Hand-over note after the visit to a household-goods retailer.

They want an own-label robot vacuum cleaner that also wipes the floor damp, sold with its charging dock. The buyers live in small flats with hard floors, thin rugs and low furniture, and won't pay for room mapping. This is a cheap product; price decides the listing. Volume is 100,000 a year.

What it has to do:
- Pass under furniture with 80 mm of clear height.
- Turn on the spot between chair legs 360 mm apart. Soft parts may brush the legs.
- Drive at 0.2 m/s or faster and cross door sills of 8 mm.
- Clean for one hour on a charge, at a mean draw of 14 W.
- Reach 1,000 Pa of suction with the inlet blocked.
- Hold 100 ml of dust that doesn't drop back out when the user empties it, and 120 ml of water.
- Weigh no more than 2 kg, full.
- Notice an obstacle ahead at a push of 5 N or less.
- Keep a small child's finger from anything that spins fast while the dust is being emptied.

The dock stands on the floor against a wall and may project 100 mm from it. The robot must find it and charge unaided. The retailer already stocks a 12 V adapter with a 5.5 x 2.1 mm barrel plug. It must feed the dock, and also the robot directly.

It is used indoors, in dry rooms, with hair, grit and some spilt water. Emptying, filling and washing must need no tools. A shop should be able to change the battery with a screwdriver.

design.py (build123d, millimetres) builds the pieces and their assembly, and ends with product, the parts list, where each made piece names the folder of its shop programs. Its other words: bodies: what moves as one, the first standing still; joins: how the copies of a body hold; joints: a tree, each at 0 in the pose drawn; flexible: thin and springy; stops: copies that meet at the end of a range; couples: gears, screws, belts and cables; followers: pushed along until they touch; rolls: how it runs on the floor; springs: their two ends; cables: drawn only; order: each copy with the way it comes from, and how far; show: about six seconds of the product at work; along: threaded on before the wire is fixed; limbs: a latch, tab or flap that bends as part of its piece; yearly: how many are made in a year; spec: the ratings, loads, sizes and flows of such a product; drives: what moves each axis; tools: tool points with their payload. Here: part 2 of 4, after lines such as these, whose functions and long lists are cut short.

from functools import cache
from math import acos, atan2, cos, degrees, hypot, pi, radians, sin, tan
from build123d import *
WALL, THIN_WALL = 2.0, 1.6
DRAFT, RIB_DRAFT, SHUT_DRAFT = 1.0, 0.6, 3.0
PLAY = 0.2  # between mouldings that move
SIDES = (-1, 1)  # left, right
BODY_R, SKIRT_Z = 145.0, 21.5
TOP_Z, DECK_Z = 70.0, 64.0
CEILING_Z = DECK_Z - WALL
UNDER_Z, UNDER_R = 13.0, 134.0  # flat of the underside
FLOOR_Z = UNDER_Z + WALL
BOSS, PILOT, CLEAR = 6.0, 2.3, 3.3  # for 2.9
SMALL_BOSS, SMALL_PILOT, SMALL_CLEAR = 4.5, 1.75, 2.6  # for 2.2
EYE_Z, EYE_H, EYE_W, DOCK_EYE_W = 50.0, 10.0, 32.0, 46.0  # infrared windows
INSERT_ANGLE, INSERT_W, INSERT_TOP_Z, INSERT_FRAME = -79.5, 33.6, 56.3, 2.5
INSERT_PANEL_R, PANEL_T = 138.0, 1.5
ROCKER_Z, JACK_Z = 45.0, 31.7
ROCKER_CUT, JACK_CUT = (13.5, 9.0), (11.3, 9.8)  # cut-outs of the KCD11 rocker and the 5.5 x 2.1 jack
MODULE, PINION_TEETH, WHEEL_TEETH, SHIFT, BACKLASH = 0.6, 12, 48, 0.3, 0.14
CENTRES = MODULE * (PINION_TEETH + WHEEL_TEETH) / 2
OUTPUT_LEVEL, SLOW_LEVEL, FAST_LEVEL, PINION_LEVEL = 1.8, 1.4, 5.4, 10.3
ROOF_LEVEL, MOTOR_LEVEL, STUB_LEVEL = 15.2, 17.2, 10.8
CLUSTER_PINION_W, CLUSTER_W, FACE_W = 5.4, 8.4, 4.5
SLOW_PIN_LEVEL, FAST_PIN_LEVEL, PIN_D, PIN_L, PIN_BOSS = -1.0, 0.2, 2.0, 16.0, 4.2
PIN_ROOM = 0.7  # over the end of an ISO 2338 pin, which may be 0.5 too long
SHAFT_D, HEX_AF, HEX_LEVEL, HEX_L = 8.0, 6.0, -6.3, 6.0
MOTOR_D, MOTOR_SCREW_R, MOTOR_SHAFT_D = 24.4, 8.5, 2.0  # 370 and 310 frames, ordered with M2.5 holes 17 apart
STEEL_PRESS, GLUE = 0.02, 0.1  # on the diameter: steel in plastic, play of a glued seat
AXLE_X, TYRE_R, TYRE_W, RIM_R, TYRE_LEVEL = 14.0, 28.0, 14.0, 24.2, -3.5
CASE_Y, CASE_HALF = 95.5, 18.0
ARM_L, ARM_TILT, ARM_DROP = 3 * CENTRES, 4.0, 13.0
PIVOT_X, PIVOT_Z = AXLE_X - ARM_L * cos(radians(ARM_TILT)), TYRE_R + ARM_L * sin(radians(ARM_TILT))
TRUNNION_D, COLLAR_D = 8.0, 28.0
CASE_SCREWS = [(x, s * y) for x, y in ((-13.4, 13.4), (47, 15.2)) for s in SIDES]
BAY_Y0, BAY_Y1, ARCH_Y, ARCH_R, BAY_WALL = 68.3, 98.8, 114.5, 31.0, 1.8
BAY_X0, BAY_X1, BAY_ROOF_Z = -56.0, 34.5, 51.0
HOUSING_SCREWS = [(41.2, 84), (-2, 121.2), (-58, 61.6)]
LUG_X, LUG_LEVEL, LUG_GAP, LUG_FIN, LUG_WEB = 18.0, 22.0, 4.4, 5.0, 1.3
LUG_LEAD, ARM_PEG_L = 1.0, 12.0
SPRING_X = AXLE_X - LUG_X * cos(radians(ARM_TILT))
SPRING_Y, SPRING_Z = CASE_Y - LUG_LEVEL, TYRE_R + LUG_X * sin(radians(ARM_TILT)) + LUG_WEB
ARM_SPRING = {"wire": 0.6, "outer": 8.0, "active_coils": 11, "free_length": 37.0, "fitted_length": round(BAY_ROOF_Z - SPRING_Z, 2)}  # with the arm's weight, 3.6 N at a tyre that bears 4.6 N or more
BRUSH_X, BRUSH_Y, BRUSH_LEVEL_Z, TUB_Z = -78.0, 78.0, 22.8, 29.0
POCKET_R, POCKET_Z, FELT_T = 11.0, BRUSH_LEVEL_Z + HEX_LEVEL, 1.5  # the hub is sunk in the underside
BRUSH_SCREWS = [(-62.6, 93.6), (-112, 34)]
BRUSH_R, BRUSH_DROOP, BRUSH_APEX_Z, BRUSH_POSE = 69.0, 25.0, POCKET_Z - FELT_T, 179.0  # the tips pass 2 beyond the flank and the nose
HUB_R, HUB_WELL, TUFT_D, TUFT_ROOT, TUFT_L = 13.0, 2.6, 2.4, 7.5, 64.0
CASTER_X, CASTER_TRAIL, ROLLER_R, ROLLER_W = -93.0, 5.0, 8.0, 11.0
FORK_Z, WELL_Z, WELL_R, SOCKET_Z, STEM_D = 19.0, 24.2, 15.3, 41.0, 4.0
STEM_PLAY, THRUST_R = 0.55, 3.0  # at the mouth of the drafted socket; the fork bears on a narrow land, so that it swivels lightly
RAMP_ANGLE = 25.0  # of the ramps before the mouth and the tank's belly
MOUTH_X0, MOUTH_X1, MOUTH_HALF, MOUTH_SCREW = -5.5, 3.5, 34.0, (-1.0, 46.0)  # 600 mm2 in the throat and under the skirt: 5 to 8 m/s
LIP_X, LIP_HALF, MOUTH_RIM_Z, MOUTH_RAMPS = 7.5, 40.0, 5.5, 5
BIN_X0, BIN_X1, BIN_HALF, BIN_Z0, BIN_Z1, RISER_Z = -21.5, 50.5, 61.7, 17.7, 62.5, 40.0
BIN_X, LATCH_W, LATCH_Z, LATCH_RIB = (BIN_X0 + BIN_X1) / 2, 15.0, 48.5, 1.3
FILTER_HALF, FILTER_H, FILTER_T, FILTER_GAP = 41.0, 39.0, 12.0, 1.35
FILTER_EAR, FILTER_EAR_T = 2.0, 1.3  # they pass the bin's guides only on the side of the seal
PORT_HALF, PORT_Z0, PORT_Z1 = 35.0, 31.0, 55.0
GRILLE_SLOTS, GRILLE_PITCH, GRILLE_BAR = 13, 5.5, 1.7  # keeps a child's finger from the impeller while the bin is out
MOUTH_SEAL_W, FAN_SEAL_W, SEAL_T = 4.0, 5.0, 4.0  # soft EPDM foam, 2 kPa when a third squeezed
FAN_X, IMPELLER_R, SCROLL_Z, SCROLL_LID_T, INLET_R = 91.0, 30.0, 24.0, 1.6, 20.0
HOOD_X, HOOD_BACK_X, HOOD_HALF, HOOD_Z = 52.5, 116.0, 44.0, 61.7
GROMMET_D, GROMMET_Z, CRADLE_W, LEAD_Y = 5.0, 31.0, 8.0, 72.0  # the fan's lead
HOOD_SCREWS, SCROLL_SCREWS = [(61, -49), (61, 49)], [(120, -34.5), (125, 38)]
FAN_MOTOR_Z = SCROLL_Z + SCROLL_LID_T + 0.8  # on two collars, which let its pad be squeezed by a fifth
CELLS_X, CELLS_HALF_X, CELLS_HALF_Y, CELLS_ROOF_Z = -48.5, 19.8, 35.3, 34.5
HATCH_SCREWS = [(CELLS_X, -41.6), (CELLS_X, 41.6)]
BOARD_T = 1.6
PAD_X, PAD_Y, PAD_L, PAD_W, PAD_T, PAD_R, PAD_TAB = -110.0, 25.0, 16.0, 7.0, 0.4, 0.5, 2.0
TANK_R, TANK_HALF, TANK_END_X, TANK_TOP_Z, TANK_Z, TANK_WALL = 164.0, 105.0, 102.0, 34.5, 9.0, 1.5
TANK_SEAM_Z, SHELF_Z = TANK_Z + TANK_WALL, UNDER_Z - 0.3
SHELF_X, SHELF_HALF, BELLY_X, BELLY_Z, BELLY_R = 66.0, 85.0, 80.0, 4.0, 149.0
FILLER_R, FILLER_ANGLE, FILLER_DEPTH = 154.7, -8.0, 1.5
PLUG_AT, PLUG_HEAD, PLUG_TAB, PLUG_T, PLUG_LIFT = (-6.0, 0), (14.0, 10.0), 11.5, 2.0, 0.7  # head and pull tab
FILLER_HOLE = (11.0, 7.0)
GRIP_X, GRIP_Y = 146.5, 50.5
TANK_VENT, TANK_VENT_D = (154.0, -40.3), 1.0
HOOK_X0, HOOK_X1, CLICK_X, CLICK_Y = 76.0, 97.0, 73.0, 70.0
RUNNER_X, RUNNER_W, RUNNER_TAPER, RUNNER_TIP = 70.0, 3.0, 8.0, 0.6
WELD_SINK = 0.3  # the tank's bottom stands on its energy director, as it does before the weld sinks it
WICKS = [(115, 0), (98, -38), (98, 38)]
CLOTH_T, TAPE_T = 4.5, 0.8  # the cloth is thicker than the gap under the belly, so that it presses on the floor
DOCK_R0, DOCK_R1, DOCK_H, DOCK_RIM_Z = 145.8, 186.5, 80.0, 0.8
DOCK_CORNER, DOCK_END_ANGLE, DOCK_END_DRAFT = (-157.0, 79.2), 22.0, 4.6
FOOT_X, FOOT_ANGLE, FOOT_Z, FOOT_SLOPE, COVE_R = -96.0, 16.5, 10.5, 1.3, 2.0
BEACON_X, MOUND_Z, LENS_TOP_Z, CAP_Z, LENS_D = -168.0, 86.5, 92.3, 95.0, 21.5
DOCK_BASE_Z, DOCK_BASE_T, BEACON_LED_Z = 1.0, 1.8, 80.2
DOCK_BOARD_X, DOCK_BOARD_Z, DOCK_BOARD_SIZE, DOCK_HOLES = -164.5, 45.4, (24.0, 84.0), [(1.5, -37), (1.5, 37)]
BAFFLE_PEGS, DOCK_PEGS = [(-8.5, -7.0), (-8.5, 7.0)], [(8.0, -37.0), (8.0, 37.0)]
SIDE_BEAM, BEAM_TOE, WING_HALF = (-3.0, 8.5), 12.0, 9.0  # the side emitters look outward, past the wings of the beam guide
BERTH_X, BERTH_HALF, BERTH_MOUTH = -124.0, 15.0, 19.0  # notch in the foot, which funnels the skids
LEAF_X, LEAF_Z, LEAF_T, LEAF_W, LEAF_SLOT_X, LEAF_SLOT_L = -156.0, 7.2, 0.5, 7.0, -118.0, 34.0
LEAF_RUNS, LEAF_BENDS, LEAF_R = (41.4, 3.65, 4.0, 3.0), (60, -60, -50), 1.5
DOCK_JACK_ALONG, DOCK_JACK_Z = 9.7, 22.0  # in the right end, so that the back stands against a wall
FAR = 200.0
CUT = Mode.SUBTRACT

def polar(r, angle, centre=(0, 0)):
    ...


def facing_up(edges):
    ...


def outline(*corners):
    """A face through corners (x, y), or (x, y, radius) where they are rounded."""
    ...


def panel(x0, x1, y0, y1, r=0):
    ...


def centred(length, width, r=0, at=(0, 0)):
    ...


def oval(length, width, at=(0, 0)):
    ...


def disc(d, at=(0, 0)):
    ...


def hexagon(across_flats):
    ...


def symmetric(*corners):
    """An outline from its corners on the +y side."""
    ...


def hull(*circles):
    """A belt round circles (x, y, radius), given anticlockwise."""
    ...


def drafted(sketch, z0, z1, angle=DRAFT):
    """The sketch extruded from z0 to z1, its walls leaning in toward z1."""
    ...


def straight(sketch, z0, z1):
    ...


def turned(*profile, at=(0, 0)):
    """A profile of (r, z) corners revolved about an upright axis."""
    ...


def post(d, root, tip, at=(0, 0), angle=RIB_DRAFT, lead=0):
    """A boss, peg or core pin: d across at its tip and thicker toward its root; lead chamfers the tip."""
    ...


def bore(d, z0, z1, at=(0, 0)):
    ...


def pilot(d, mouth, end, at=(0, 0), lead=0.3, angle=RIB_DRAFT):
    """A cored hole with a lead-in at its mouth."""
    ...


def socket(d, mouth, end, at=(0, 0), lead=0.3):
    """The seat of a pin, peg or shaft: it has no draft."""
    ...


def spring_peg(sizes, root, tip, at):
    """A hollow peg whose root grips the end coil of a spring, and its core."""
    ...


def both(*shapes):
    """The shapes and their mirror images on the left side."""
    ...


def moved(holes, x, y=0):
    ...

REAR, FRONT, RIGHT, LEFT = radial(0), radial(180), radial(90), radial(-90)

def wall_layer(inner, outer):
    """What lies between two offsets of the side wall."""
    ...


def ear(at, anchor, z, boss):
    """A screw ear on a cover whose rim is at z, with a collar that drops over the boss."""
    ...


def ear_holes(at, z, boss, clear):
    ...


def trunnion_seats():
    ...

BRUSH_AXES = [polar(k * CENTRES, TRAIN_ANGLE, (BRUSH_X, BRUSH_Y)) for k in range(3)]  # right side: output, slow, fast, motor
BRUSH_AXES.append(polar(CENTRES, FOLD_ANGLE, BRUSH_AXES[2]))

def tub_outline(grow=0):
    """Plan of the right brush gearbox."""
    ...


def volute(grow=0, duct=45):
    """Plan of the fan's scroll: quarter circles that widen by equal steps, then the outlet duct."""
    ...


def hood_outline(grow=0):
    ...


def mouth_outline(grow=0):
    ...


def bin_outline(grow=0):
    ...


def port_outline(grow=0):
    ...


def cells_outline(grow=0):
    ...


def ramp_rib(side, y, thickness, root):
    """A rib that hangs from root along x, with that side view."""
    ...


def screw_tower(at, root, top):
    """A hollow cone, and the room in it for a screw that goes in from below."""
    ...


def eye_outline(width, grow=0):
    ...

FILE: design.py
@cache
def make_switch_insert():
    """Built with z along the radius and y up."""
    back, half, low = INSERT_PANEL_R - PANEL_T, INSERT_W / 2, SKIRT_Z - 0.1
    with BuildPart() as insert:
        add(drafted(panel(-half, half, low, INSERT_TOP_Z), back + 1.8, BODY_R + 1, RIB_DRAFT) & Rot(X=-90) * wall_layer(-FAR / 2, -0.15))
        add(straight(panel(-half - 2.7, half + 2.7, low, INSERT_TOP_Z + 2), back, back + 1.8))  # flange
        add(drafted(panel(INSERT_FRAME - half, half - INSERT_FRAME, low + INSERT_FRAME, INSERT_TOP_Z - INSERT_FRAME, 0.9), BODY_R - 0.5, INSERT_PANEL_R, 5) + straight(panel(INSERT_FRAME - half, half - INSERT_FRAME, low + INSERT_FRAME, INSERT_TOP_Z - INSERT_FRAME, 0.9), BODY_R - 0.5, BODY_R + 1), mode=CUT)
        add([straight(centred(*size, 0, (0, z)), back - 1, INSERT_PANEL_R + 1) for size, z in ((ROCKER_CUT, ROCKER_Z), (JACK_CUT, JACK_Z))], mode=CUT)
    return insert.part


@cache
def make_battery_hatch():
    low = UNDER_Z - 1.8
    with BuildPart() as hatch:
        add([straight(cells_outline(2.5), low, UNDER_Z), straight(hull((*HATCH_SCREWS[0], 4.5), (*HATCH_SCREWS[1], 4.5)), low, UNDER_Z)])
        add(straight(cells_outline(-PLAY) - cells_outline(-PLAY - 1.2), UNDER_Z - 0.5, FLOOR_Z))
        add([straight(centred(2 * CELLS_HALF_X - 1.5, 1.1, 0, (CELLS_X, y)), UNDER_Z - 0.5, FLOOR_Z) for y in (-20, 0, 20)])
        add([bore(SMALL_CLEAR, low - 1, FLOOR_Z, at) for at in HATCH_SCREWS], mode=CUT)
    return hatch.part


# ---------------------------------------------------------------- gears, wheels, brushes and caster
@cache
def gear_outline(teeth, shift):
    """Involute teeth of 20 degrees, the first one on +x."""
    alpha, pitch = radians(20), MODULE * teeth / 2
    base, tip, root = pitch * cos(alpha), pitch + MODULE * (1 + shift), pitch - MODULE * (1.25 - shift)

    def half(r):
        at = acos(min(1, base / r))
        return degrees((pi / 2 + 2 * shift * tan(alpha)) / teeth - BACKLASH / 4 / pitch + tan(alpha) - alpha - tan(at) + at)

    start, edges = max(base, root), []
    radii = (start, (start + tip) / 2, tip)
    for k in range(teeth):
        a = 360 * k / teeth
        rise, fall = [polar(r, a - half(r)) for r in radii], [polar(r, a + half(r)) for r in radii[::-1]]
        gap = [fall[-1], polar(root, a + half(root)), polar(root, a + 360 / teeth - half(root)), polar(start, a + 360 / teeth - half(start))]
        edges += [Edge.make_three_point_arc(*rise), Edge.make_line(rise[-1], fall[0]), Edge.make_three_point_arc(*fall)]
        edges += [Edge.make_line(p, q) for p, q in zip(gap, gap[1:]) if hypot(p[0] - q[0], p[1] - q[1]) > 1e-6]
    return facing_up(edges)


@cache
def make_motor_pinion():
    with BuildPart() as pinion:
        extrude(gear_outline(PINION_TEETH, SHIFT), FACE_W)
        add(socket(MOTOR_SHAFT_D - 2 * STEEL_PRESS, FACE_W, 0), mode=CUT)
    return pinion.part


@cache
def make_cluster_gear():
    with BuildPart() as gear:
        extrude(gear_outline(PINION_TEETH, SHIFT), CLUSTER_PINION_W)
        extrude(Pos(Z=CLUSTER_PINION_W) * gear_outline(WHEEL_TEETH, -SHIFT), CLUSTER_W - CLUSTER_PINION_W)
        add(turned((2.5, CLUSTER_W), (2.7, CLUSTER_W - 1.3), (11.6, CLUSTER_W - 1.3), (11.8, CLUSTER_W)), mode=CUT)
        add(turned((0, 0), (PIN_D / 2 + 0.35, 0), (PIN_D / 2 + 0.06, 0.3), (PIN_D / 2 + 0.06, CLUSTER_W), (0, CLUSTER_W)), mode=CUT)
    return gear.part


@cache
def make_output_gear():
    top, r = OUTPUT_LEVEL + FACE_W, SHAFT_D / 2
    with BuildPart() as gear:
        extrude(Pos(Z=OUTPUT_LEVEL) * gear_outline(WHEEL_TEETH, -SHIFT), FACE_W)
        add(turned((2, top), (2.2, top - 2.3), (11.5, top - 2.3), (11.7, top)), mode=CUT)
        add(turned((0, HEX_LEVEL), (r - 0.45, HEX_LEVEL), (r - 0.1, HEX_LEVEL + 0.35), (r, OUTPUT_LEVEL), (r, top - 2.5), (1.95, top - 2.5), (1.9, STUB_LEVEL), (1.5, STUB_LEVEL), (1.46, ROOF_LEVEL - 0.3), (1.2, ROOF_LEVEL), (0, ROOF_LEVEL)))
        add(drafted(hexagon(HEX_AF), HEX_LEVEL, HEX_LEVEL - HEX_L, RIB_DRAFT) & post(HEX_AF + 1.2, HEX_LEVEL + 1, HEX_LEVEL - HEX_L, lead=0.8))
        add(pilot(PILOT, HEX_LEVEL - HEX_L, OUTPUT_LEVEL + 1), mode=CUT)
    return gear.part


def lower_bearings(axes, root, bush_end):
    """Bush of the output gear and bosses of the two pins, rising from root: what is added, and its holes."""
    faces = (OUTPUT_LEVEL - PLAY, SLOW_LEVEL - PLAY, FAST_LEVEL - PLAY)
    bosses = [post(d, root, z, at) for d, z, at in zip((SHAFT_D + 3.6, PIN_BOSS, PIN_BOSS), faces, axes)]
    r = SHAFT_D / 2 + 0.12
    bush = turned((0, faces[0]), (r + 0.3, faces[0]), (r, faces[0] - 0.3), (r - 0.1, bush_end), (0, bush_end), at=axes[0])
    return bosses, [bush, socket(PIN_D - STEEL_PRESS, faces[1], SLOW_PIN_LEVEL, axes[1]), socket(PIN_D - STEEL_PRESS, faces[2], FAST_PIN_LEVEL, axes[2])]


def upper_bearings(axes):
    """Bosses of a gearbox cover, and its holes for stub, pins and motor."""
    faces = (STUB_LEVEL + PLAY, SLOW_LEVEL + CLUSTER_W + PLAY, FAST_LEVEL + CLUSTER_W + PLAY)
    ends = (ROOF_LEVEL + 0.4, SLOW_PIN_LEVEL + PIN_L + PIN_ROOM, FAST_PIN_LEVEL + PIN_L + PIN_ROOM)
    bosses = [*[post(d, ROOF_LEVEL + 0.5, z, at) for d, z, at in zip((5.6, PIN_BOSS, PIN_BOSS), faces, axes)], post(5, MOTOR_LEVEL - 0.5, ends[2] + 1.2, axes[2])]
    holes = [socket(d, z0, z1, at) for d, z0, z1, at in zip((3.2, PIN_D + 0.08, PIN_D + 0.08), faces, ends, axes)]
    return bosses, holes + motor_holes(axes[3], heading(axes[2], axes[3]), ROOF_LEVEL, MOTOR_LEVEL)


def heading(a, b):
    return degrees(atan2(b[1] - a[1], b[0] - a[0]))


def motor_screws(at, angle):
    return [polar(MOTOR_SCREW_R, angle + s * 90, at) for s in SIDES]


def motor_holes(at, angle, z0, z1):
    return [socket(6.3, z1, z0 - 0.1, at), *[bore(2.8, z0 - 0.1, z1 + 0.1, p) for p in motor_screws(at, angle)]]


ARM_AXES = [(k * CENTRES, 0) for k in range(4)]


def case_outline():
    return hull((0, 0, CASE_HALF), (2 * CENTRES, 0, CASE_HALF), (ARM_L, 0, 14.5), (2 * CENTRES, 0, CASE_HALF))


def gear_room(grow=0):
    r = CASE_HALF - THIN_WALL + grow
    return hull((0, 0, r), (2 * CENTRES, 0, r))


@cache
def make_gear_case():
    """The outer half of a wheel arm; turned over, it serves the other side."""
    bosses, holes = lower_bearings(ARM_AXES, -0.5, HEX_LEVEL + 0.3)
    with BuildPart() as case:
        add([drafted(case_outline(), ROOF_LEVEL, -WALL), *[post(SMALL_BOSS + 0.5, ROOF_LEVEL, ROOF_LEVEL - 7.5, at, DRAFT) for at in CASE_SCREWS]])
        add([drafted(gear_room(), ROOF_LEVEL, 0), drafted(disc(25.4, ARM_AXES[3]), ROOF_LEVEL, 0)], mode=CUT)
        shoulder = CASE_Y - BAY_Y1 + 0.3
        add([*bosses, post(SHAFT_D + 3.6, -1, HEX_LEVEL + 0.3), post(TRUNNION_D + 3, -1, shoulder, ARM_AXES[3]), post(TRUNNION_D, -1, shoulder - 2.6, ARM_AXES[3], 0, 0.4)])
        add([*holes, post(TRUNNION_D - 3.4, shoulder - 3, -WALL, ARM_AXES[3], DRAFT), *[pilot(SMALL_PILOT, ROOF_LEVEL, ROOF_LEVEL - 6, at) for at in CASE_SCREWS]], mode=CUT)
    return case.part


@cache
def make_gear_cover():
    """The inner half of a wheel arm, with the collar on which it swings and the lug for spring and stop."""
    bosses, holes = upper_bearings(ARM_AXES)
    shoulder, slope = CASE_Y - BAY_Y0 - 0.3, tan(radians(ARM_TILT))
    x0, x1 = LUG_X - LUG_GAP, LUG_X + LUG_GAP
    lug = symmetric((x0 - THIN_WALL, LUG_FIN), (x0 - LUG_LEAD, LUG_FIN), (x0, LUG_FIN - 2 * LUG_LEAD), (x0, LUG_WEB + LUG_GAP * slope),
                    (x1, LUG_WEB - LUG_GAP * slope), (x1, LUG_FIN - 2 * LUG_LEAD), (x1 + LUG_LEAD, LUG_FIN), (x1 + THIN_WALL, LUG_FIN))
    with BuildPart() as cover:
        with BuildSketch(Plane.XY.offset(ROOF_LEVEL)):
            add(case_outline())
            with Locations(*CASE_SCREWS):
                Circle(SMALL_BOSS / 2 + 0.5)
        extrude(amount=MOTOR_LEVEL - ROOF_LEVEL)
        add([*bosses, straight((gear_room(-0.1) - gear_room(-1.1)) & panel(-FAR, 2 * CENTRES + 7, -FAR, FAR), ROOF_LEVEL + 0.5, ROOF_LEVEL - 1)])  # lap
        add([post(COLLAR_D - 0.15, MOTOR_LEVEL - 0.5, shoulder + 2.6, ARM_AXES[3], 0.7, 0.3), drafted(lug, MOTOR_LEVEL - 0.5, shoulder - 0.3, RIB_DRAFT)])
        add(drafted(centred(3.5, 2.4, 0, (ARM_L - COLLAR_D / 2, 0)), MOTOR_LEVEL - 0.5, shoulder, RIB_DRAFT))
        add([post(MOTOR_D + 0.3, shoulder + 3, MOTOR_LEVEL, ARM_AXES[3]), *holes, *[bore(SMALL_CLEAR, ROOF_LEVEL, MOTOR_LEVEL, at) for at in CASE_SCREWS]], mode=CUT)
    return cover.part


def housing_form(grow):
    """Right wheel housing outside at grow = BAY_WALL, the room in it at 0."""
    reach, top = ARCH_R + grow, TYRE_R + ARCH_R - 1 + grow
    bay = drafted(panel(BAY_X0 - grow, BAY_X1 + grow, BAY_Y0 - grow, BAY_Y1 + grow, 2 + grow), PIVOT_Z, BAY_ROOF_Z + grow)
    arch = drafted(panel(AXLE_X - reach - 1, AXLE_X + reach, BAY_Y1 - 2.5 - grow, ARCH_Y + grow, 2 + grow), PIVOT_Z, TOP_Z)
    crown = outline((AXLE_X - 42, 0), (AXLE_X + 42, 0), (AXLE_X + reach, top, 22 + grow), (AXLE_X - reach, top, 22 + grow))
    return bay + (arch & LEFT * straight(crown, -FAR, 0))


@cache
def make_right_wheel_housing():
    anchors = [(BAY_X1 - 1, HOUSING_SCREWS[0][1]), (HOUSING_SCREWS[1][0], ARCH_Y - 1), (BAY_X0 + 3, BAY_Y0 + 3)]
    stop_z = TYRE_R + CASE_HALF / cos(radians(ARM_TILT)) + 0.1
    peg, core = spring_peg(ARM_SPRING, BAY_ROOF_Z, BAY_ROOF_Z - ARM_PEG_L, (SPRING_X, SPRING_Y))
    with BuildPart() as housing:
        add(housing_form(BAY_WALL))
        add([s for at, anchor in zip(HOUSING_SCREWS, anchors) for s in ear(at, anchor, PIVOT_Z, BOSS)])
        add([housing_form(0), *trunnion_seats(), *[h for at in HOUSING_SCREWS for h in ear_holes(at, PIVOT_Z, BOSS, CLEAR)]], mode=CUT)
        add([peg, drafted(panel(AXLE_X - 0.8, AXLE_X + 0.8, BAY_Y0 - 0.5, CASE_Y - 6), BAY_ROOF_Z + 0.5, stop_z)])  # spring peg, upper stop
        add(core, mode=CUT)
        add([post(2.4, BAY_ROOF_Z + 1, CEILING_Z - 0.6, (x, LEAD_Y + s * 2.8), lead=0.4) for x in (-12, 24) for s in SIDES])  # forks for a lead
    return housing.part


@cache
def make_left_wheel_housing():
    with BuildPart() as housing:
        add(make_right_wheel_housing())
        mirror(about=Plane.XZ, mode=Mode.REPLACE)
    return housing.part


WEB_LEVEL = HEX_LEVEL - HEX_L


def tyre_keys(grow, z0, z1):
    return [Rot(Z=72 * k) * drafted(panel(RIM_R - 1.2, RIM_R + 0.8 + grow, -1.1 - grow, 1.1 + grow), z0, z1, RIB_DRAFT) for k in range(5)]


@cache
def make_wheel_hub():
    outer = TYRE_LEVEL - TYRE_W
    with BuildPart() as hub:
        add(turned((0, WEB_LEVEL - WALL), (RIM_R - 1.7, WEB_LEVEL - WALL), (RIM_R - 1.6, outer), (RIM_R + 1, outer), (RIM_R + 1, outer + 1.2), (RIM_R, outer + 1.2), (RIM_R - 0.2, TYRE_LEVEL - 0.5), (RIM_R - 0.6, TYRE_LEVEL),
                   (RIM_R - 1.7, TYRE_LEVEL), (RIM_R - 1.85, WEB_LEVEL), (5.3, WEB_LEVEL), (5.2, HEX_LEVEL - 0.1), (0, HEX_LEVEL - 0.1)))
        add([Rot(Z=60 * k) * drafted(panel(4.5, RIM_R - 1, -0.7, 0.7), WEB_LEVEL - 0.5, WEB_LEVEL + 4.5) for k in range(6)])
        add(tyre_keys(0, outer + 1, TYRE_LEVEL - 1.5))
        with Locations((0, 0, WEB_LEVEL - 1)), PolarLocations(15, 6, 30):
            Cylinder(4.5, 4, mode=CUT)
        add([drafted(hexagon(HEX_AF + 0.1), HEX_LEVEL, WEB_LEVEL, RIB_DRAFT), post(HEX_AF, HEX_LEVEL, HEX_LEVEL - 0.7, angle=45), bore(CLEAR, outer, HEX_LEVEL)], mode=CUT)
    return hub.part


TREAD_LEVEL = TYRE_LEVEL - (TYRE_W - 1.2) / 2


@cache
def make_tyre():
    outer, blocks = TYRE_LEVEL - TYRE_W + 1.2, 20
    with BuildPart() as tyre:
        add(turned((RIM_R - 0.6, outer), (TYRE_R - 0.15, outer, 1), (TYRE_R, TREAD_LEVEL - 1), (TYRE_R, TREAD_LEVEL + 1), (TYRE_R - 0.15, TYRE_LEVEL, 1), (RIM_R - 0.8, TYRE_LEVEL)))
        groove = panel(TYRE_R - 1.4, TYRE_R + 1, -1.6, 1.6)
        halves = (drafted(groove, outer - 0.5, TREAD_LEVEL, 2), drafted(groove, TYRE_LEVEL + 0.5, TREAD_LEVEL, 2))  # they meet at the mould's parting, so that each groove can hook a sill
        add([Rot(Z=360 / blocks * (k + 0.5)) * half for k in range(blocks) for half in halves] + tyre_keys(0.05, outer - 0.2, TYRE_LEVEL + 0.5), mode=CUT)
    return tyre.part


@cache
def make_right_brush_cover():
    bosses, holes = upper_bearings(BRUSH_AXES)
    lift = Location((0, 0, BRUSH_LEVEL_Z))
    with BuildPart() as cover:
        add(drafted(tub_outline(THIN_WALL), TUB_Z, BRUSH_LEVEL_Z + MOTOR_LEVEL))
        add([s for at in BRUSH_SCREWS for s in ear(at, polar(6, heading(at, BRUSH_AXES[1]), at), TUB_Z, SMALL_BOSS)])
        add([drafted(tub_outline(), TUB_Z, BRUSH_LEVEL_Z + ROOF_LEVEL), *[h for at in BRUSH_SCREWS for h in ear_holes(at, TUB_Z, SMALL_BOSS, SMALL_CLEAR)]], mode=CUT)
        add([lift * b for b in bosses])
        add([lift * h for h in holes], mode=CUT)
    return cover.part


@cache
def make_left_brush_cover():
    with BuildPart() as cover:
        add(make_right_brush_cover())
        mirror(about=Plane.XZ, mode=Mode.REPLACE)
    return cover.part


def tuft_place(k):
    return Rot(Z=120 * k) * Rot(Y=90 + BRUSH_DROOP)


def free_tuft(k):
    """A tuft as it lies in the hub's mould: straight, its tip 15 below the floor."""
    return tuft_place(k) * bore(TUFT_D, TUFT_ROOT, TUFT_ROOT + TUFT_L)


@cache
def make_bristle_tuft():
    """Bent by the floor, on which its outer third drags. Its origin is the hub's."""
    low = TUFT_D / 2 - BRUSH_APEX_Z
    root, mouth = polar(TUFT_ROOT, -BRUSH_DROOP), polar(HUB_R + 2, -BRUSH_DROOP)
    landing = (mouth[0] + (mouth[1] - low) / tan(radians(BRUSH_DROOP / 2)), low)
    with BuildPart() as tuft:
        with BuildLine(Plane.XZ) as way:
            Line(root, mouth)
            TangentArc(mouth, landing, tangent=polar(1, -BRUSH_DROOP))
            Line(landing, (BRUSH_R, low))
        with BuildSketch(Plane(tuft_place(0)).offset(TUFT_ROOT)):
            Circle(TUFT_D / 2)
        sweep(path=way.line)
    return tuft.part


HUB_FLOOR_Z = BRUSH_LEVEL_Z + WEB_LEVEL


@cache
def make_brush_hub():
    """A dish that rides over edges, with its screw's head sunk in it. Its origin is in its top face, where the three tufts' axes meet."""
    floor, rim = HUB_FLOOR_Z - BRUSH_APEX_Z, -HUB_R * tan(radians(BRUSH_DROOP))
    seat, low, end = floor - THIN_WALL, floor - THIN_WALL - HUB_WELL, polar(HUB_R + 2, -BRUSH_DROOP)
    with BuildPart() as hub:
        add(turned((0, 0), (5.5, 0), (5.6, seat - 0.4, 0.8), (HUB_R - 1.2, rim + 1.5), (HUB_R - 0.1, rim + 1.5), (HUB_R, rim), (5, low, 2), (3.3, low), (3.2, seat), (0, seat)))
        sleeve = tuft_place(0) * bore(TUFT_D + 1.8, 5, HUB_R + 5) & turned((4, 0), (end[0] - 0.3, 0), end, (end[0] - 0.2, low - 1), (4, low - 1))
        web = drafted(centred(2 * HUB_R, TUFT_D + 2.2, 0, (HUB_R, 0)), low, 0, 1.5) & turned((4.5, seat - 1), polar(HUB_R, -BRUSH_DROOP), polar(5, -BRUSH_DROOP))
        add([Rot(Z=120 * k) * s for s in (sleeve, web) for k in range(3)])
        add([drafted(hexagon(HEX_AF + 0.1), FELT_T, floor, RIB_DRAFT), post(HEX_AF, 0.1, -0.6, angle=45), bore(CLEAR, seat, 0), *[free_tuft(k) for k in range(3)]], mode=CUT)
    return hub.part


@cache
def make_felt_washer():
    """It fills the gap over the hub, and keeps hair from the bush without braking the shaft."""
    with BuildPart() as washer:
        with BuildSketch():
            Circle(6)
            Circle(3.6, mode=CUT)
        extrude(amount=FELT_T)
    return washer.part


@cache
def make_caster_fork():
    gap = ROLLER_W / 2 + 0.45
    with BuildPart() as fork:
        add(turned((0, FORK_Z), (13.5, FORK_Z), (13.5, FORK_Z + WALL, 1), (4.1, FORK_Z + WALL), (4, WELL_Z - 0.5), (THRUST_R, WELL_Z), (0, WELL_Z)))
        cheek = outline((-7, FORK_Z + 0.5), (10.5, FORK_Z + 0.5), (CASTER_TRAIL + 3.6, ROLLER_R - 3.6, 3), (CASTER_TRAIL - 2, ROLLER_R - 3.6, 3))
        add(both(LEFT * straight(cheek, -gap - 4, 0) & drafted(panel(-20, 20, gap - 0.15, gap + 2.3), FORK_Z + 1, 0, RIB_DRAFT)))
        add([socket(STEM_D - 3 * STEEL_PRESS, FORK_Z, WELL_Z), LEFT * bore(PIN_D - 2 * STEEL_PRESS, -10, 10, (CASTER_TRAIL, ROLLER_R))], mode=CUT)
    return fork.part


@cache
def make_caster_roller():
    half, hole = ROLLER_W / 2, PIN_D / 2 + 0.08
    with BuildPart() as roller:
        add(turned((hole, 0), (hole + 0.07, -half), (2.6, -half), (2.8, -0.9), (ROLLER_R - 2.2, -0.9), (ROLLER_R - 2, -half + 0.4), (ROLLER_R - 0.8, -half + 0.4), (ROLLER_R, -1.2), (ROLLER_R, 1.2), (ROLLER_R - 0.8, half - 0.4),
                   (ROLLER_R - 2, half - 0.4), (ROLLER_R - 2.2, 0.9), (2.8, 0.9), (2.6, half), (hole + 0.07, half)))
    return roller.part


AXLE_HEAD_D, AXLE_HEAD_H, AXLE_HEAD_Y = 3.4, 0.8, ROLLER_W / 2 + 2.65


@cache
def make_caster_pin():
    """Knurled for 2 mm under its head, where it sits in the fork."""
    r = PIN_D / 2
    with BuildPart() as pin:
        add(turned((0, -AXLE_HEAD_H), (AXLE_HEAD_D / 2, -AXLE_HEAD_H, 0.2), (AXLE_HEAD_D / 2, 0), (r, 0), (r, PIN_L - 0.3), (r - 0.3, PIN_L), (0, PIN_L)))
    return pin.part


STEM_GROOVE_Z, STEM_TOP_Z = SOCKET_Z + PLAY, SOCKET_Z + 2.6


@cache
def make_caster_stem():
    r = STEM_D / 2
    with BuildPart() as stem:  # groove for an E-clip DIN 6799 3.2
        add(turned((0, FORK_Z - 1.4), (3.4, FORK_Z - 1.4, 0.4), (3.4, FORK_Z), (r, FORK_Z), (r, STEM_GROOVE_Z), (1.6, STEM_GROOVE_Z), (1.6, STEM_GROOVE_Z + 0.65), (r, STEM_GROOVE_Z + 0.65), (r, STEM_TOP_Z - 0.4), (r - 0.4, STEM_TOP_Z), (0, STEM_TOP_Z)))
    return stem.part


# ---------------------------------------------------------------- air way
MOUTH_PLATE_Z, LIP_HEAD_T = UNDER_Z - 2.4, 1.2
MOUTH_NOSE_X = MOUTH_X0 - WALL - 2.5 - (MOUTH_PLATE_Z - MOUTH_RIM_Z) / tan(radians(RAMP_ANGLE))


@cache
def make_suction_mouth():
    """A skirt round the throat, which the lip shuts behind; ramps before it ride over a sill."""
    root, front, back = MOUTH_PLATE_Z + 0.5, MOUTH_X0 - WALL - 0.5, LIP_X - 1.2
    skirt = symmetric((back, LIP_HALF), (front, LIP_HALF, 3)) - symmetric((back + 1, LIP_HALF - WALL), (front + WALL, LIP_HALF - WALL, 1))
    ramp = outline((MOUTH_NOSE_X + 1, root), (front + 0.1, MOUTH_RIM_Z), (front + 1, MOUTH_RIM_Z), (front + 1, root))
    with BuildPart() as mouth:
        add(straight(panel(MOUTH_NOSE_X, LIP_X + 5, -MOUTH_SCREW[1] - 4.5, MOUTH_SCREW[1] + 4.5, 5), MOUTH_PLATE_Z, UNDER_Z))
        add([drafted(skirt, root, MOUTH_RIM_Z), *both(post(SMALL_BOSS, root, 6.6, MOUTH_SCREW))])
        add([ramp_rib(ramp, (LIP_HALF - 4) * (2 * k / (MOUTH_RAMPS - 1) - 1), 1.5, root) for k in range(MOUTH_RAMPS)])
        add([drafted(mouth_outline(0.2), MOUTH_PLATE_Z, UNDER_Z + 0.5, 2), *both(pilot(SMALL_PILOT, UNDER_Z, 7.8, MOUTH_SCREW))], mode=CUT)
        add([straight(centred(5, 2 * LIP_HALF + 3, 0.5, (LIP_X, 0)), UNDER_Z - LIP_HEAD_T, UNDER_Z), straight(centred(2.2, 2 * LIP_HALF + PLAY, 0, (LIP_X, 0)), MOUTH_PLATE_Z, UNDER_Z)], mode=CUT)
    return mouth.part


@cache
def make_suction_lip():
    with BuildPart() as lip:
        add(straight(centred(4.7, 2 * LIP_HALF + 2.6, 0.5, (LIP_X, 0)), UNDER_Z - LIP_HEAD_T, UNDER_Z))
        add(drafted(centred(2, 2 * LIP_HALF, 0, (LIP_X, 0)), UNDER_Z - LIP_HEAD_T, 0.6, 2.5))
    return lip.part


@cache
def make_mouth_seal():
    with BuildPart() as seal:
        extrude(mouth_outline(MOUTH_SEAL_W) - mouth_outline(), SEAL_T)
    return seal.part


@cache
def make_fan_seal():
    with BuildPart() as seal:
        extrude(port_outline(FAN_SEAL_W) - port_outline(), SEAL_T)
    return seal.part


BIN_FLOOR_Z = BIN_Z0 + THIN_WALL
FILTER_X = BIN_X1 - THIN_WALL - (BIN_Z1 - BIN_FLOOR_Z) * tan(radians(DRAFT))  # foot of the rear wall, against which the filter seals


@cache
def make_dust_bin():
    rail, ears = FILTER_X - FILTER_GAP - FILTER_T - 0.1, FILTER_X - FILTER_GAP - FILTER_EAR_T - 0.6
    with BuildPart() as dust_bin:
        add(drafted(bin_outline(), BIN_Z1, BIN_Z0))
        fillet(dust_bin.faces().sort_by(Axis.Z)[0].edges(), 2)
        add(drafted(bin_outline(-THIN_WALL), BIN_Z1, BIN_FLOOR_Z), mode=CUT)
        add(drafted(mouth_outline(1.5), BIN_Z0 + 0.5, RISER_Z))  # riser: dust can't fall back
        add(both(drafted(outline((rail - 1.8, FILTER_HALF - 2), (rail, FILTER_HALF - 2), (rail, FILTER_HALF + 0.2), (ears, FILTER_HALF + 0.2), (ears, FILTER_HALF + 2), (rail - 1.8, FILTER_HALF + 2)), BIN_Z0 + 0.5, PORT_Z0, RIB_DRAFT)))
        add(both(*[drafted(panel(x - 0.75, x + 0.75, BIN_HALF - 1, BIN_HALF + LATCH_RIB), BIN_Z1, LATCH_Z, RIB_DRAFT) for x in (BIN_X - 3, BIN_X + 3)]))  # the cover's loops catch under these
        add([drafted(mouth_outline(), BIN_Z0, RISER_Z + 1), REAR * straight(port_outline(), FILTER_X - 0.5, BIN_X1 + 1)], mode=CUT)
    return dust_bin.part


def latch_window():
    return RIGHT * straight(panel(-BIN_X - LATCH_W / 2 + 3, -BIN_X + LATCH_W / 2 - 3, LATCH_Z - 0.2, BIN_Z1), BIN_HALF - 0.6, FAR)


@cache
def make_bin_cover():
    top, dish_x, depth = BIN_Z1 + THIN_WALL, BIN_X, 11
    with BuildPart() as cover:
        add(straight(bin_outline(), BIN_Z1, top))
        add(drafted(bin_outline(-0.1 - THIN_WALL), BIN_Z1, BIN_Z1 - 3.2))
        add(drafted(bin_outline(-THIN_WALL - 1.3), BIN_Z1 - 4, BIN_Z1), mode=CUT)
        add(drafted(centred(33, 49, 9.5, (dish_x, 0)), BIN_Z1 + 0.5, top - depth - THIN_WALL, 8))  # dish for two fingers
        add(drafted(centred(30, 46, 8, (dish_x, 0)), top, top - depth, 8), mode=CUT)
        add(drafted(centred(2.2, 46, 0, (dish_x, 0)), top - depth - 0.5, top, DRAFT) & drafted(centred(32, 48, 9, (dish_x, 0)), top, top - depth - 1, 8))  # grip
        # Wedges that push the filter against its seal and keep it down
        stay, low = FILTER_X - FILTER_GAP - FILTER_T + 0.6, BIN_FLOOR_Z + FILTER_H + 0.4
        wedge = outline((stay - 4, BIN_Z1 + 0.5), (stay - 3.8, low - 6), (stay - 1.8, low - 6), (stay - 0.05, low - 2), (stay, low), (stay + 8, low), (stay + 8.1, BIN_Z1 + 0.5))
        add(both(LEFT * straight(wedge, -FAR, 0) & drafted(centred(FAR, 1.4, 0, (stay, 32)), top, low - 7, RIB_DRAFT)))
        # A loop at each end, with a lead-in
        y0, y1, foot = BIN_HALF + 0.15, BIN_HALF + 1.9, LATCH_Z - 3.4
        loop = outline((y0 - 1, top), (y0 - 1, BIN_Z1), (y0, BIN_Z1), (y0 + 0.16, foot + 2.2), (y1 - 0.6, foot), (y1 - 0.2, foot), (y1, BIN_Z1), (y1, top))
        add(both((REAR * straight(loop, 0, FAR) & drafted(centred(LATCH_W, FAR, 0, (BIN_X, 0)), top, foot - 1, RIB_DRAFT)) - latch_window()))
    return cover.part


def filter_outline(grow=0):
    return panel(-FILTER_HALF - grow, FILTER_HALF + grow, -grow, FILTER_H + grow, max(2 + grow, 0.5))


@cache
def make_filter_frame():
    """Built with its open back on z = 0 and its three windows toward -z."""
    with BuildPart() as frame:
        add([drafted(filter_outline(), 0, -FILTER_T, RIB_DRAFT), straight(panel(-FILTER_HALF - FILTER_EAR, FILTER_HALF + FILTER_EAR, 2.5, FILTER_H - 2.5, 1), -FILTER_EAR_T, 0)])
        add(drafted(filter_outline(-1.3), 0, 1.3 - FILTER_T, RIB_DRAFT), mode=CUT)
        with BuildSketch(Plane.XY.offset(-FILTER_T)):
            with Locations((0, FILTER_H / 2)), GridLocations(25, 1, 3, 1):
                RectangleRounded(22, FILTER_H - 10, 2)
        extrude(amount=2, mode=CUT)
    return frame.part


@cache
def make_filter_seal():
    with BuildPart() as seal:
        extrude(filter_outline(-0.1) - filter_outline(-2.6), 2)
    return seal.part


@cache
def make_mesh_screen():
    with BuildPart() as screen:
        extrude(filter_outline(-1.7), 0.5)
    return screen.part


@cache
def make_pleated_filter():
    depth, pleats, half = FILTER_T - 2, 16, FILTER_HALF - 2.4
    ridge = [(-half + half * k / pleats, -0.6 if k % 2 else 1.6 - depth) for k in range(2 * pleats + 1)]
    with BuildPart() as element:
        add(drafted(filter_outline(-1.3 - GLUE / 2), 0, -depth, RIB_DRAFT))
        add(straight(filter_outline(-2.6), 1, -depth - 1), mode=CUT)
        add(Plane.XZ * straight(outline(*ridge, *[(x, z - 1.2) for x, z in ridge[::-1]]), 2.2 - FILTER_H, -2.2))
    return element.part


IMPELLER_Z, BLADES = FLOOR_Z + 1, 9

@cache
def make_impeller():
    """Backward-curved blades; it turns anticlockwise, seen from above."""
    plate, tip = IMPELLER_Z + 1.4, SCROLL_Z - 0.7
    with BuildSketch() as blade:
        SlotArc(Edge.make_three_point_arc(polar(17, 0), polar(23.5, -17), polar(IMPELLER_R - 1, -38)), 1.5)
    with BuildPart() as impeller:
        add(turned((0, IMPELLER_Z), (IMPELLER_R, IMPELLER_Z), (IMPELLER_R, plate), (3, plate, 1.5), (2.6, tip - 0.8), (0, tip - 0.8)))
        with PolarLocations(0, BLADES):
            add(drafted(blade.sketch, plate - 0.3, tip))
        add(socket(MOTOR_SHAFT_D - 2 * STEEL_PRESS, tip - 0.8, IMPELLER_Z), mode=CUT)
    return impeller.part


def grommet_seat():
    return REAR * bore(GROMMET_D, HOOD_BACK_X - 5, HOOD_BACK_X + 2, (0, GROMMET_Z))


def cradle_notch():
    """Opening in the hood's rim: the grommet, on the finished lead, is laid in its cradle, and the hood shuts over it."""
    return drafted(centred(7, CRADLE_W + 0.6, 0, (HOOD_BACK_X - 1.5, 0)), SCROLL_Z + SCROLL_LID_T, GROMMET_Z, SHUT_DRAFT)


@cache
def make_scroll_cover():
    top = SCROLL_Z + SCROLL_LID_T
    with BuildPart() as cover:
        with BuildSketch(Plane.XY.offset(SCROLL_Z)):
            add([volute(THIN_WALL), hood_outline(0.01), *[hull((*at, 4.3), (*polar(9, heading(at, (FAN_X - 20, 0)), at), 5)) for at in HOOD_SCREWS + SCROLL_SCREWS]])
            with Locations((FAN_X, 0)):  # inlet, with four spokes that carry the motor
                Circle(INLET_R, mode=CUT)
                Circle(MOTOR_D / 2)
                Rectangle(2 * INLET_R + 2, 5.5, 45)
                Rectangle(2 * INLET_R + 2, 5.5, -45)
        extrude(amount=SCROLL_LID_T)
        add([bore(BOSS + 2.4, SCROLL_Z - 1, SCROLL_Z + 0.5, at) for at in SCROLL_SCREWS])
        add([bore(4.6, top - 0.5, FAN_MOTOR_Z, at) for at in motor_screws((FAN_X, 0), 0)])  # collars under the motor
        add(straight((hood_outline(-THIN_WALL - PLAY) - hood_outline(-THIN_WALL - 1.3)), top - 0.5, top + 1.2))  # spigot for the hood
        add([drafted(panel(HOOD_BACK_X - THIN_WALL - 0.15, HOOD_BACK_X, -CRADLE_W / 2, CRADLE_W / 2), top - 0.5, GROMMET_Z - 0.1), straight(centred(2, CRADLE_W - 0.4, 0, (HOOD_BACK_X - THIN_WALL, 0)), top - 0.5, top + 1.2)])  # cradle
        add([grommet_seat(), *motor_holes((FAN_X, 0), 0, SCROLL_Z, FAN_MOTOR_Z), *[h for at in SCROLL_SCREWS for h in ear_holes(at, SCROLL_Z, BOSS, CLEAR)], *[bore(CLEAR, SCROLL_Z, top, at) for at in HOOD_SCREWS]], mode=CUT)
    return cover.part


@cache
def make_fan_hood():
    low, row = SCROLL_Z + SCROLL_LID_T, (PORT_Z1 - PORT_Z0 + GRILLE_BAR) / 2
    with BuildPart() as hood:
        add(drafted(hood_outline(), low, HOOD_Z))
        add([straight(hull((x, y, 4.3), (x, y * 0.85, 4.3)), low, low + WALL) for x, y in HOOD_SCREWS])
        add([drafted(hood_outline(-THIN_WALL), low, HOOD_Z - 1.5), cradle_notch(), grommet_seat(), *[bore(CLEAR, low, low + WALL, at) for at in HOOD_SCREWS]], mode=CUT)
        with BuildSketch(REAR.offset(HOOD_X - 1)):
            with Locations((0, (PORT_Z0 + PORT_Z1) / 2)), GridLocations(GRILLE_PITCH, row, GRILLE_SLOTS, 2):
                RectangleRounded(GRILLE_PITCH - GRILLE_BAR, row - GRILLE_BAR, 1)
        extrude(amount=5, mode=CUT)
    return hood.part


@cache
def make_motor_pad():
    with BuildPart() as pad:
        with BuildSketch():
            Circle(MOTOR_D / 2 + 0.5)
            Circle(3.3, mode=CUT)
            with Locations(*motor_screws((0, 0), 0)):
                Circle(2.5, mode=CUT)
        extrude(amount=1)
    return pad.part


# ---------------------------------------------------------------- water tank
def tank_plan(inset):
    """The tank seen from above: an arc with parallel ends, and a shelf that reaches under the chassis."""
    plan = (symmetric((SHELF_X + inset, SHELF_HALF - inset, 5 - inset), (TANK_END_X + inset, SHELF_HALF - inset), (TANK_END_X + inset, TANK_HALF - inset), (FAR, TANK_HALF - inset)) & disc(2 * (TANK_R - inset))).face()
    return plan.fillet_2d(3.5 - inset, [v for v in plan.vertices() if v.X > TANK_END_X + 10 and abs(v.Y) > SHELF_HALF])


def tank_form(inset):
    low, top, shelf = TANK_SEAM_Z, TANK_TOP_Z - inset, SHELF_Z - inset
    ring = turned((0, low), (FAR, low), (FAR, top), (BODY_R + 0.5 + inset, top, 0 if inset else 0.4), (BODY_R + 0.3 + inset, 20.6 - inset / 2), (UNDER_R + 0.2 + inset / 3, shelf), (0, shelf))
    return ring & drafted(tank_plan(inset), low, TANK_TOP_Z + 1)


def filler_place():
    return Location((*polar(FILLER_R, FILLER_ANGLE), 0), FILLER_ANGLE + 90)


@cache
def make_tank_top():
    seat = TANK_TOP_Z - FILLER_DEPTH
    with BuildPart() as tank:
        add(tank_form(0))
        add(tank_form(TANK_WALL) - filler_place() * drafted(centred(36, 40), TANK_TOP_Z, seat - TANK_WALL, 20), mode=CUT)
        add([filler_place() * drafted(oval(33, 14.5), TANK_TOP_Z + 0.1, seat, 15), filler_place() * straight(oval(*FILLER_HOLE, PLUG_AT), seat - 3, seat + 1),
             pilot(TANK_VENT_D, TANK_TOP_Z, TANK_TOP_Z - TANK_WALL - 0.5, TANK_VENT, 0.2)], mode=CUT)  # filler and vent
        fork = panel(GRIP_X - 12, GRIP_X + 4.5, GRIP_Y - 4.5, GRIP_Y + 4.5, 4) - panel(GRIP_X - 20, GRIP_X + 3.3, GRIP_Y - 3.3, GRIP_Y + 3.3, 2.9) + panel(GRIP_X + 4, GRIP_X + 8, GRIP_Y - 0.6, GRIP_Y + 0.6)
        marks = (fork + oval(9, 1.8, (GRIP_X - 4, GRIP_Y))) - disc(2 * BODY_R + 3) & disc(2 * TANK_R - 3)
        add(both(*[straight(f, TANK_TOP_Z - 0.5, TANK_TOP_Z + 0.6) for f in marks.faces()]))  # U-shaped grip ribs
        knee, end, edge, under = RUNNER_X + RUNNER_TAPER, TANK_END_X + 1, SHELF_HALF + RUNNER_W, SHELF_Z - TANK_WALL
        plan = outline((RUNNER_X, SHELF_HALF - 1), (end, SHELF_HALF - 1), (end, edge), (knee, edge))
        side = outline((RUNNER_X, SHELF_Z), (RUNNER_X, SHELF_Z - RUNNER_TIP), (knee, under), (end, under), (end, SHELF_Z))
        add(both(straight(plan, under, SHELF_Z) & LEFT * straight(side, -FAR, 0)))  # runners with pointed ends
        add(both(post(5, SHELF_Z - 1, TANK_SEAM_Z + 0.2, (CLICK_X, CLICK_Y), 45)))
        add(both(post(2.2, SHELF_Z + 0.2, SHELF_Z - 0.9, (CLICK_X, CLICK_Y), 45)), mode=CUT)  # dimples for the click tongues
    return tank.part


def belly_outline(inset=0, front=SHELF_X + 3):
    return (panel(front + inset, FAR, 3 + inset - SHELF_HALF, SHELF_HALF - 3 - inset, 6) & disc(2 * (BELLY_R - inset))).face()


def belly_form(inset, top):
    """The belly, whose front is a ramp."""
    ramp = Plane((BELLY_X, 0, BELLY_Z), z_dir=(sin(radians(RAMP_ANGLE)), 0, cos(radians(RAMP_ANGLE))))
    return drafted(belly_outline(inset), top, BELLY_Z + inset, 10).split(ramp.offset(inset), Keep.TOP)


@cache
def make_tank_bottom():
    with BuildPart() as bottom:
        extrude(Pos(Z=TANK_Z) * tank_plan(0), TANK_WALL)
        add(straight(tank_plan(TANK_WALL + 0.1) - tank_plan(TANK_WALL + 1.1), TANK_SEAM_Z - 0.5, TANK_SEAM_Z + 0.5))  # tongue of the weld
        ridge = TANK_SEAM_Z + WELD_SINK  # energy director, which melts into the top's rim
        add(drafted(tank_plan(0.4), TANK_SEAM_Z, ridge, 40) - drafted(tank_plan(0.85), ridge, TANK_SEAM_Z, 40))
        # Belly with ribs and sockets for the wicks
        add(belly_form(0, TANK_Z + 0.5))
        add(belly_form(TANK_WALL, TANK_SEAM_Z + 0.01), mode=CUT)
        add([*[post(6.6, BELLY_Z + 1, BELLY_Z + 3.5, at) for at in WICKS], *both(*[drafted(panel(BELLY_X + 2, x, y - 0.65, y + 0.65), BELLY_Z + 1, SHELF_Z - TANK_WALL - PLAY) for x, y in ((130, 19), (118, 57))])])
        add([pilot(3.5, BELLY_Z, BELLY_Z + 3.5, at) for at in WICKS], mode=CUT)
    return bottom.part


@cache
def make_filler_plug():
    """It seals the filler; the wicks meter the water, and air follows through the vent beside it. Its origin is on the seat in the tank's recess."""
    length, width = FILLER_HOLE
    with BuildPart() as plug:
        extrude(centred(*PLUG_HEAD, 3.5, PLUG_AT), PLUG_T)
        fillet(plug.faces().sort_by(Axis.Z)[-1].edges(), 0.6)
        extrude(Pos(Z=PLUG_LIFT) * symmetric((-1, 4.2, 0.8), (PLUG_TAB, 3.4, 2.5)), PLUG_T)  # pull tab, raised for a fingernail
        fillet(plug.faces().sort_by(Axis.Z)[-1].edges(), 0.5)
        add(drafted(oval(length + 0.7, width + 0.7, PLUG_AT), 0, -4, 3))
        chamfer(plug.faces().sort_by(Axis.Z)[0].edges(), 0.5)
        add(drafted(oval(length - 3, width - 3, PLUG_AT), -4, 0, 3), mode=CUT)
    return plug.part


@cache
def make_wick():
    with BuildPart() as wick:
        with BuildSketch():
            Circle(2)
        extrude(amount=4)
    return wick.part


@cache
def make_mop_cloth():
    with BuildPart() as cloth:
        with BuildSketch():
            add(belly_outline(1, BELLY_X - 1))
            fillet(vertices().filter_by(lambda v: v.X > BELLY_X + 20), 8)
        extrude(amount=CLOTH_T)
    return cloth.part


@cache
def make_hook_tape():
    with BuildPart() as tape:
        extrude(centred(40, 20, 2), TAPE_T)
    return tape.part


# ---------------------------------------------------------------- dock
def dock_edge(x, angle, inset):
    """Half the dock's width at x, along a side that runs through its corner at that angle."""
    return DOCK_CORNER[1] - (x - DOCK_CORNER[0]) * tan(radians(angle)) - inset / cos(radians(angle))


def dock_face_r(z):
    """Radius of the dock's hollow face at height z."""
    return DOCK_R0 + z * tan(radians(1.1))


def dock_layer(inner, outer):
    return turned(*[(dock_face_r(z) + r, z) for r, z in ((inner, 0), (outer, 0), (outer, MOUND_Z), (inner, MOUND_Z))])


def dock_tower(inset):
    top, lean = DOCK_H - inset, dock_face_r(DOCK_H - inset) - DOCK_R0
    ring = turned((DOCK_R0 + inset, 0), (DOCK_R1 - inset, 0), (DOCK_R1 - inset - lean, top), (DOCK_R0 + inset + lean, top))
    tower = (ring & drafted(symmetric(*[(x, dock_edge(x, DOCK_END_ANGLE, inset)) for x in (-FAR, -100)]), 0, DOCK_H + 1, DOCK_END_DRAFT)).solid()
    tower = tower.fillet(11 - inset, [e for e in tower.edges() if abs(e.center().Y) > 20 and e.bounding_box().size.Z > 50])
    return tower.fillet(0.6 if inset else 1.6, tower.faces().sort_by(Axis.Z)[-1].edges())


FOOT_BACK_X = DOCK_CORNER[0] - 1
FOOT_TOP = Plane((FOOT_BACK_X, 0, FOOT_Z), z_dir=(sin(radians(FOOT_SLOPE)), 0, cos(radians(FOOT_SLOPE))))


def dock_foot(inset):
    back = FOOT_BACK_X
    plan = symmetric((back - 6, 60), (back, dock_edge(back, FOOT_ANGLE, inset)), (FOOT_X - inset, dock_edge(FOOT_X - inset, FOOT_ANGLE, inset), 14 - inset),
                     (FOOT_X - inset, BERTH_MOUTH + inset, 4 - inset), (BERTH_X - inset, BERTH_HALF + inset, 5 + inset))
    foot = drafted(plan, 0, FOOT_Z + 3, DOCK_END_DRAFT).split(FOOT_TOP.offset(-0.9 * inset), Keep.BOTTOM)
    return foot if inset else foot.fillet(1.2, [e for e in foot.faces().sort_by(Axis.Z)[-1].edges() if e.center().X > back + 5])


def dock_cove():
    """The blend between tower and foot, which runs out where their sides meet."""
    both_parts = dock_tower(0) + FOOT_TOP * straight(centred(2 * FAR, 2 * FAR), -1, 0)
    top = both_parts.faces().filter_by(FOOT_TOP).filter_by(lambda f: f.inner_wires()).sort_by(Axis.Z)[-1]
    ledge = symmetric(*[(x, dock_edge(x, FOOT_ANGLE, 1.2)) for x in (FOOT_BACK_X, BERTH_X - 4)])
    return both_parts.fillet(COVE_R, top.inner_wires()[0].edges()) & drafted(ledge, FOOT_Z - 1.5, FOOT_Z + 3, 30)


def dock_mound(inset):
    """The swelling that carries the beacon; it runs out to the dock's back."""
    low, top = DOCK_H - 0.8 - inset, MOUND_Z - inset
    half = Plane.YZ * outline((0, low), (19 - inset / 3, low), (14.6 - inset / 2, DOCK_H + 1.3 - inset, 5), (11.9 - inset / 2, top, 1.5), (0, top))
    mound = Solid.revolve(half, -180, Axis.Z).fuse(*both(Solid.extrude(half, (-25, 0, 0)))).clean().translate((BEACON_X, 0, 0))
    return mound & post(2 * (DOCK_R1 - 5 - inset), low, MOUND_Z + 1, angle=12)


@cache
def dock_form(inset):
    return dock_tower(inset) + dock_foot(inset) + dock_mound(inset)


def dock_end():
    """Sketch plane on the dock's right end face, with its origin on the jack's axis."""
    foot = Plane((*polar(DOCK_JACK_ALONG, -DOCK_END_ANGLE, DOCK_CORNER), 0), x_dir=(*polar(1, 180 - DOCK_END_ANGLE), 0), z_dir=(*polar(1, 90 - DOCK_END_ANGLE), 0))
    return Plane(foot.location * Rot(X=-DOCK_END_DRAFT) * Pos(Y=DOCK_JACK_Z))


@cache
def make_dock_body():
    bosses = moved(DOCK_HOLES, DOCK_BOARD_X)
    with BuildPart() as dock:
        add([dock_form(0), dock_cove()])
        add([dock_form(WALL), straight(centred(4 * FAR, 4 * FAR), -1, DOCK_RIM_Z)], mode=CUT)
        add([post(BOSS, DOCK_H - 1, DOCK_BOARD_Z + BOARD_T, at) for at in bosses])
        # Seat of the jack, which flares so that its slide draws sideways, window, slots for the contacts
        add([*[dock_end() * drafted(face, depth, 1, -DOCK_END_ANGLE - SHUT_DRAFT) for face, depth in ((centred(14.8, 12.8, 0.7), PANEL_T - WALL), (centred(*JACK_CUT), -WALL - 0.02))],
             FRONT * straight(eye_outline(DOCK_EYE_W), DOCK_R0 - 4, DOCK_R0 + 5),
             *both(straight(centred(LEAF_SLOT_L, LEAF_W + 1, 1, (LEAF_SLOT_X, PAD_Y)), LEAF_Z, UNDER_Z)), socket(LENS_D - 5.5 + GLUE, MOUND_Z, DOCK_H, (BEACON_X, 0)),
             *[pilot(PILOT, DOCK_BOARD_Z + BOARD_T, DOCK_H - 12, at) for at in bosses]], mode=CUT)
    return dock.part


@cache
def make_dock_base():
    top = DOCK_BASE_Z + DOCK_BASE_T
    towers = [screw_tower(at, DOCK_BASE_Z + 0.5, DOCK_BOARD_Z) for at in moved(DOCK_HOLES, DOCK_BOARD_X)]
    with BuildPart() as base:
        add(dock_form(WALL + 0.3) & straight(centred(2 * FAR, 2 * FAR), DOCK_BASE_Z, top))
        add([*[t[0] for t in towers], *both(post(BOSS, top - 0.5, LEAF_Z, (LEAF_X, PAD_Y)), drafted(centred(1.4, LEAF_W, 0, (LEAF_X + 7, PAD_Y)), top - 0.5, LEAF_Z))])
        for x, y in moved(DOCK_PEGS, DOCK_BOARD_X):  # fins whose pegs locate the board, so that it is wired in the open
            add([drafted(panel(x - 2.5, x + 1.8, y - 1.45, y + 1.45), top - 0.5, DOCK_BOARD_Z, RIB_DRAFT), post(PIN_D - 2 * GLUE, DOCK_BOARD_Z - 0.5, DOCK_BOARD_Z + BOARD_T + 1.5, (x, y), 0, 0.4)])
        add([*[room for t in towers for room in t[1]], *both(pilot(SMALL_PILOT, LEAF_Z, DOCK_BASE_Z, (LEAF_X, PAD_Y)))], mode=CUT)
    return base.part


@cache
def make_dock_window():
    with BuildPart() as window:
        add(FRONT * straight(eye_outline(DOCK_EYE_W, -GLUE / 2), DOCK_R0 - 5, DOCK_R0 + 8) & dock_layer(0.4, WALL + 0.6))
        add(FRONT * straight(eye_outline(DOCK_EYE_W, 2), DOCK_R0 - 5, DOCK_R0 + 8) & dock_layer(WALL + 0.05, WALL + 1.25))
        add(FRONT * straight(eye_outline(DOCK_EYE_W, -1.4), DOCK_R0 - 5, DOCK_R0 + 8) & dock_layer(1.8, 8), mode=CUT)
    return window.part


@cache
def make_beam_guide():
    """A channel with baffles over the dock's middle emitter. Its wings keep each side beam to its own side. Its origin is the middle of the board's top."""
    length, width, height = DOCK_BOARD_SIZE[0], 9.5, 7.5
    with BuildPart() as guide:
        add([drafted(centred(length, width, 1), 0, height), straight(hull((*BAFFLE_PEGS[0], 2.2), (*BAFFLE_PEGS[1], 2.2)), 0, 1.5)])
        add(drafted(panel(length / 2 - 1.3, length / 2, -WING_HALF, WING_HALF), 0, height))
        add([drafted(panel(x0, x1, 1.3 - width / 2, width / 2 - 1.3), 0, height - 1.3) for x0, x1 in ((-10.7, 0), (1.2, 3.6), (4.8, 7.2), (8.4, 10.7))], mode=CUT)
        add(drafted(panel(-1, length / 2 + 1, -1, 1), 0, 4.5, SHUT_DRAFT), mode=CUT)
        add([post(PIN_D - 2 * GLUE, 0.5, -BOARD_T - 0.6, at, 0, 0.3) for at in BAFFLE_PEGS])
    return guide.part


@cache
def make_beacon_lens():
    spigot, facets = LENS_D / 2 - 2.75, 20
    with BuildPart() as lens:
        add(post(LENS_D - 0.2, MOUND_Z, MOUND_Z + 1.8, angle=3))
        add(drafted(outline(*[polar(LENS_D / 2 - 0.3, 360 / facets * k) for k in range(facets)]), MOUND_Z + 1.8, LENS_TOP_Z, 12))
        add(post(2 * spigot, MOUND_Z, MOUND_Z - 2.6, angle=0, lead=0.4))  # spigot
        add([post(2 * spigot - 0.2, LENS_TOP_Z, MOUND_Z + 1.8, angle=DRAFT), post(2 * spigot - 3, MOUND_Z - 2.6, MOUND_Z, angle=DRAFT)], mode=CUT)
        add(post(7.8, MOUND_Z + 0.5, BEACON_LED_Z + 1, angle=DRAFT))  # seat of the emitter
        add(socket(5 + 2 * GLUE, BEACON_LED_Z + 1, MOUND_Z + 2, lead=0.15), mode=CUT)
    return lens.part


@cache
def make_beacon_cap():
    r, seat = LENS_D / 2 - 1.1, LENS_D / 2 - 2.85
    with BuildPart() as cap:  # the silvered cone hangs below its spigot, and throws the beacon's light all round
        add(turned((0, CAP_Z), (r - 0.2, CAP_Z, 0.7), (r, LENS_TOP_Z), (seat, LENS_TOP_Z), (seat - 0.02, LENS_TOP_Z - 0.7), (seat - 0.3, LENS_TOP_Z - 1), (seat - 1.2, LENS_TOP_Z - 1), (seat - 1.3, CAP_Z - 1.6), (1.85, CAP_Z - 1.6), (1.8, LENS_TOP_Z - 1.5), (0.3, LENS_TOP_Z - 3), (0, LENS_TOP_Z - 3)))
    return cap.part


# ---------------------------------------------------------------- contacts, springs and boards
def bent_strip(runs, bends, radius, thickness):
    """Side view of a strip whose underside starts at the origin along +x: straight runs with bends between them, positive ones upward."""
    point, angle, corners = (0, thickness / 2), 0, []
    cuts = [0, *[(radius + thickness / 2) * tan(radians(abs(b) / 2)) for b in bends], 0]
    for k, bend in enumerate((0, *bends, 0)):
        corners.append((point, angle + bend / 2, bend))
        angle += bend
        if k < len(runs):
            point = polar(cuts[k] + runs[k] + cuts[k + 1], angle, point)
    faces = [[(*polar(s * thickness / 2 / cos(radians(b / 2)), a + 90, p), (radius + thickness * (s * b < 0)) * bool(b)) for p, a, b in corners] for s in SIDES]
    return outline(*faces[0], *faces[1][::-1])


LEAF_TAIL = 4.0  # behind its screw


@cache
def make_dock_contact():
    with BuildPart() as leaf:
        extrude(Plane.XZ * bent_strip(LEAF_RUNS, LEAF_BENDS, LEAF_R, LEAF_T).translate((-LEAF_TAIL, 0, 0)), LEAF_W / 2, both=True)
        Cylinder(SMALL_CLEAR / 2, 2, mode=CUT)
    return leaf.part
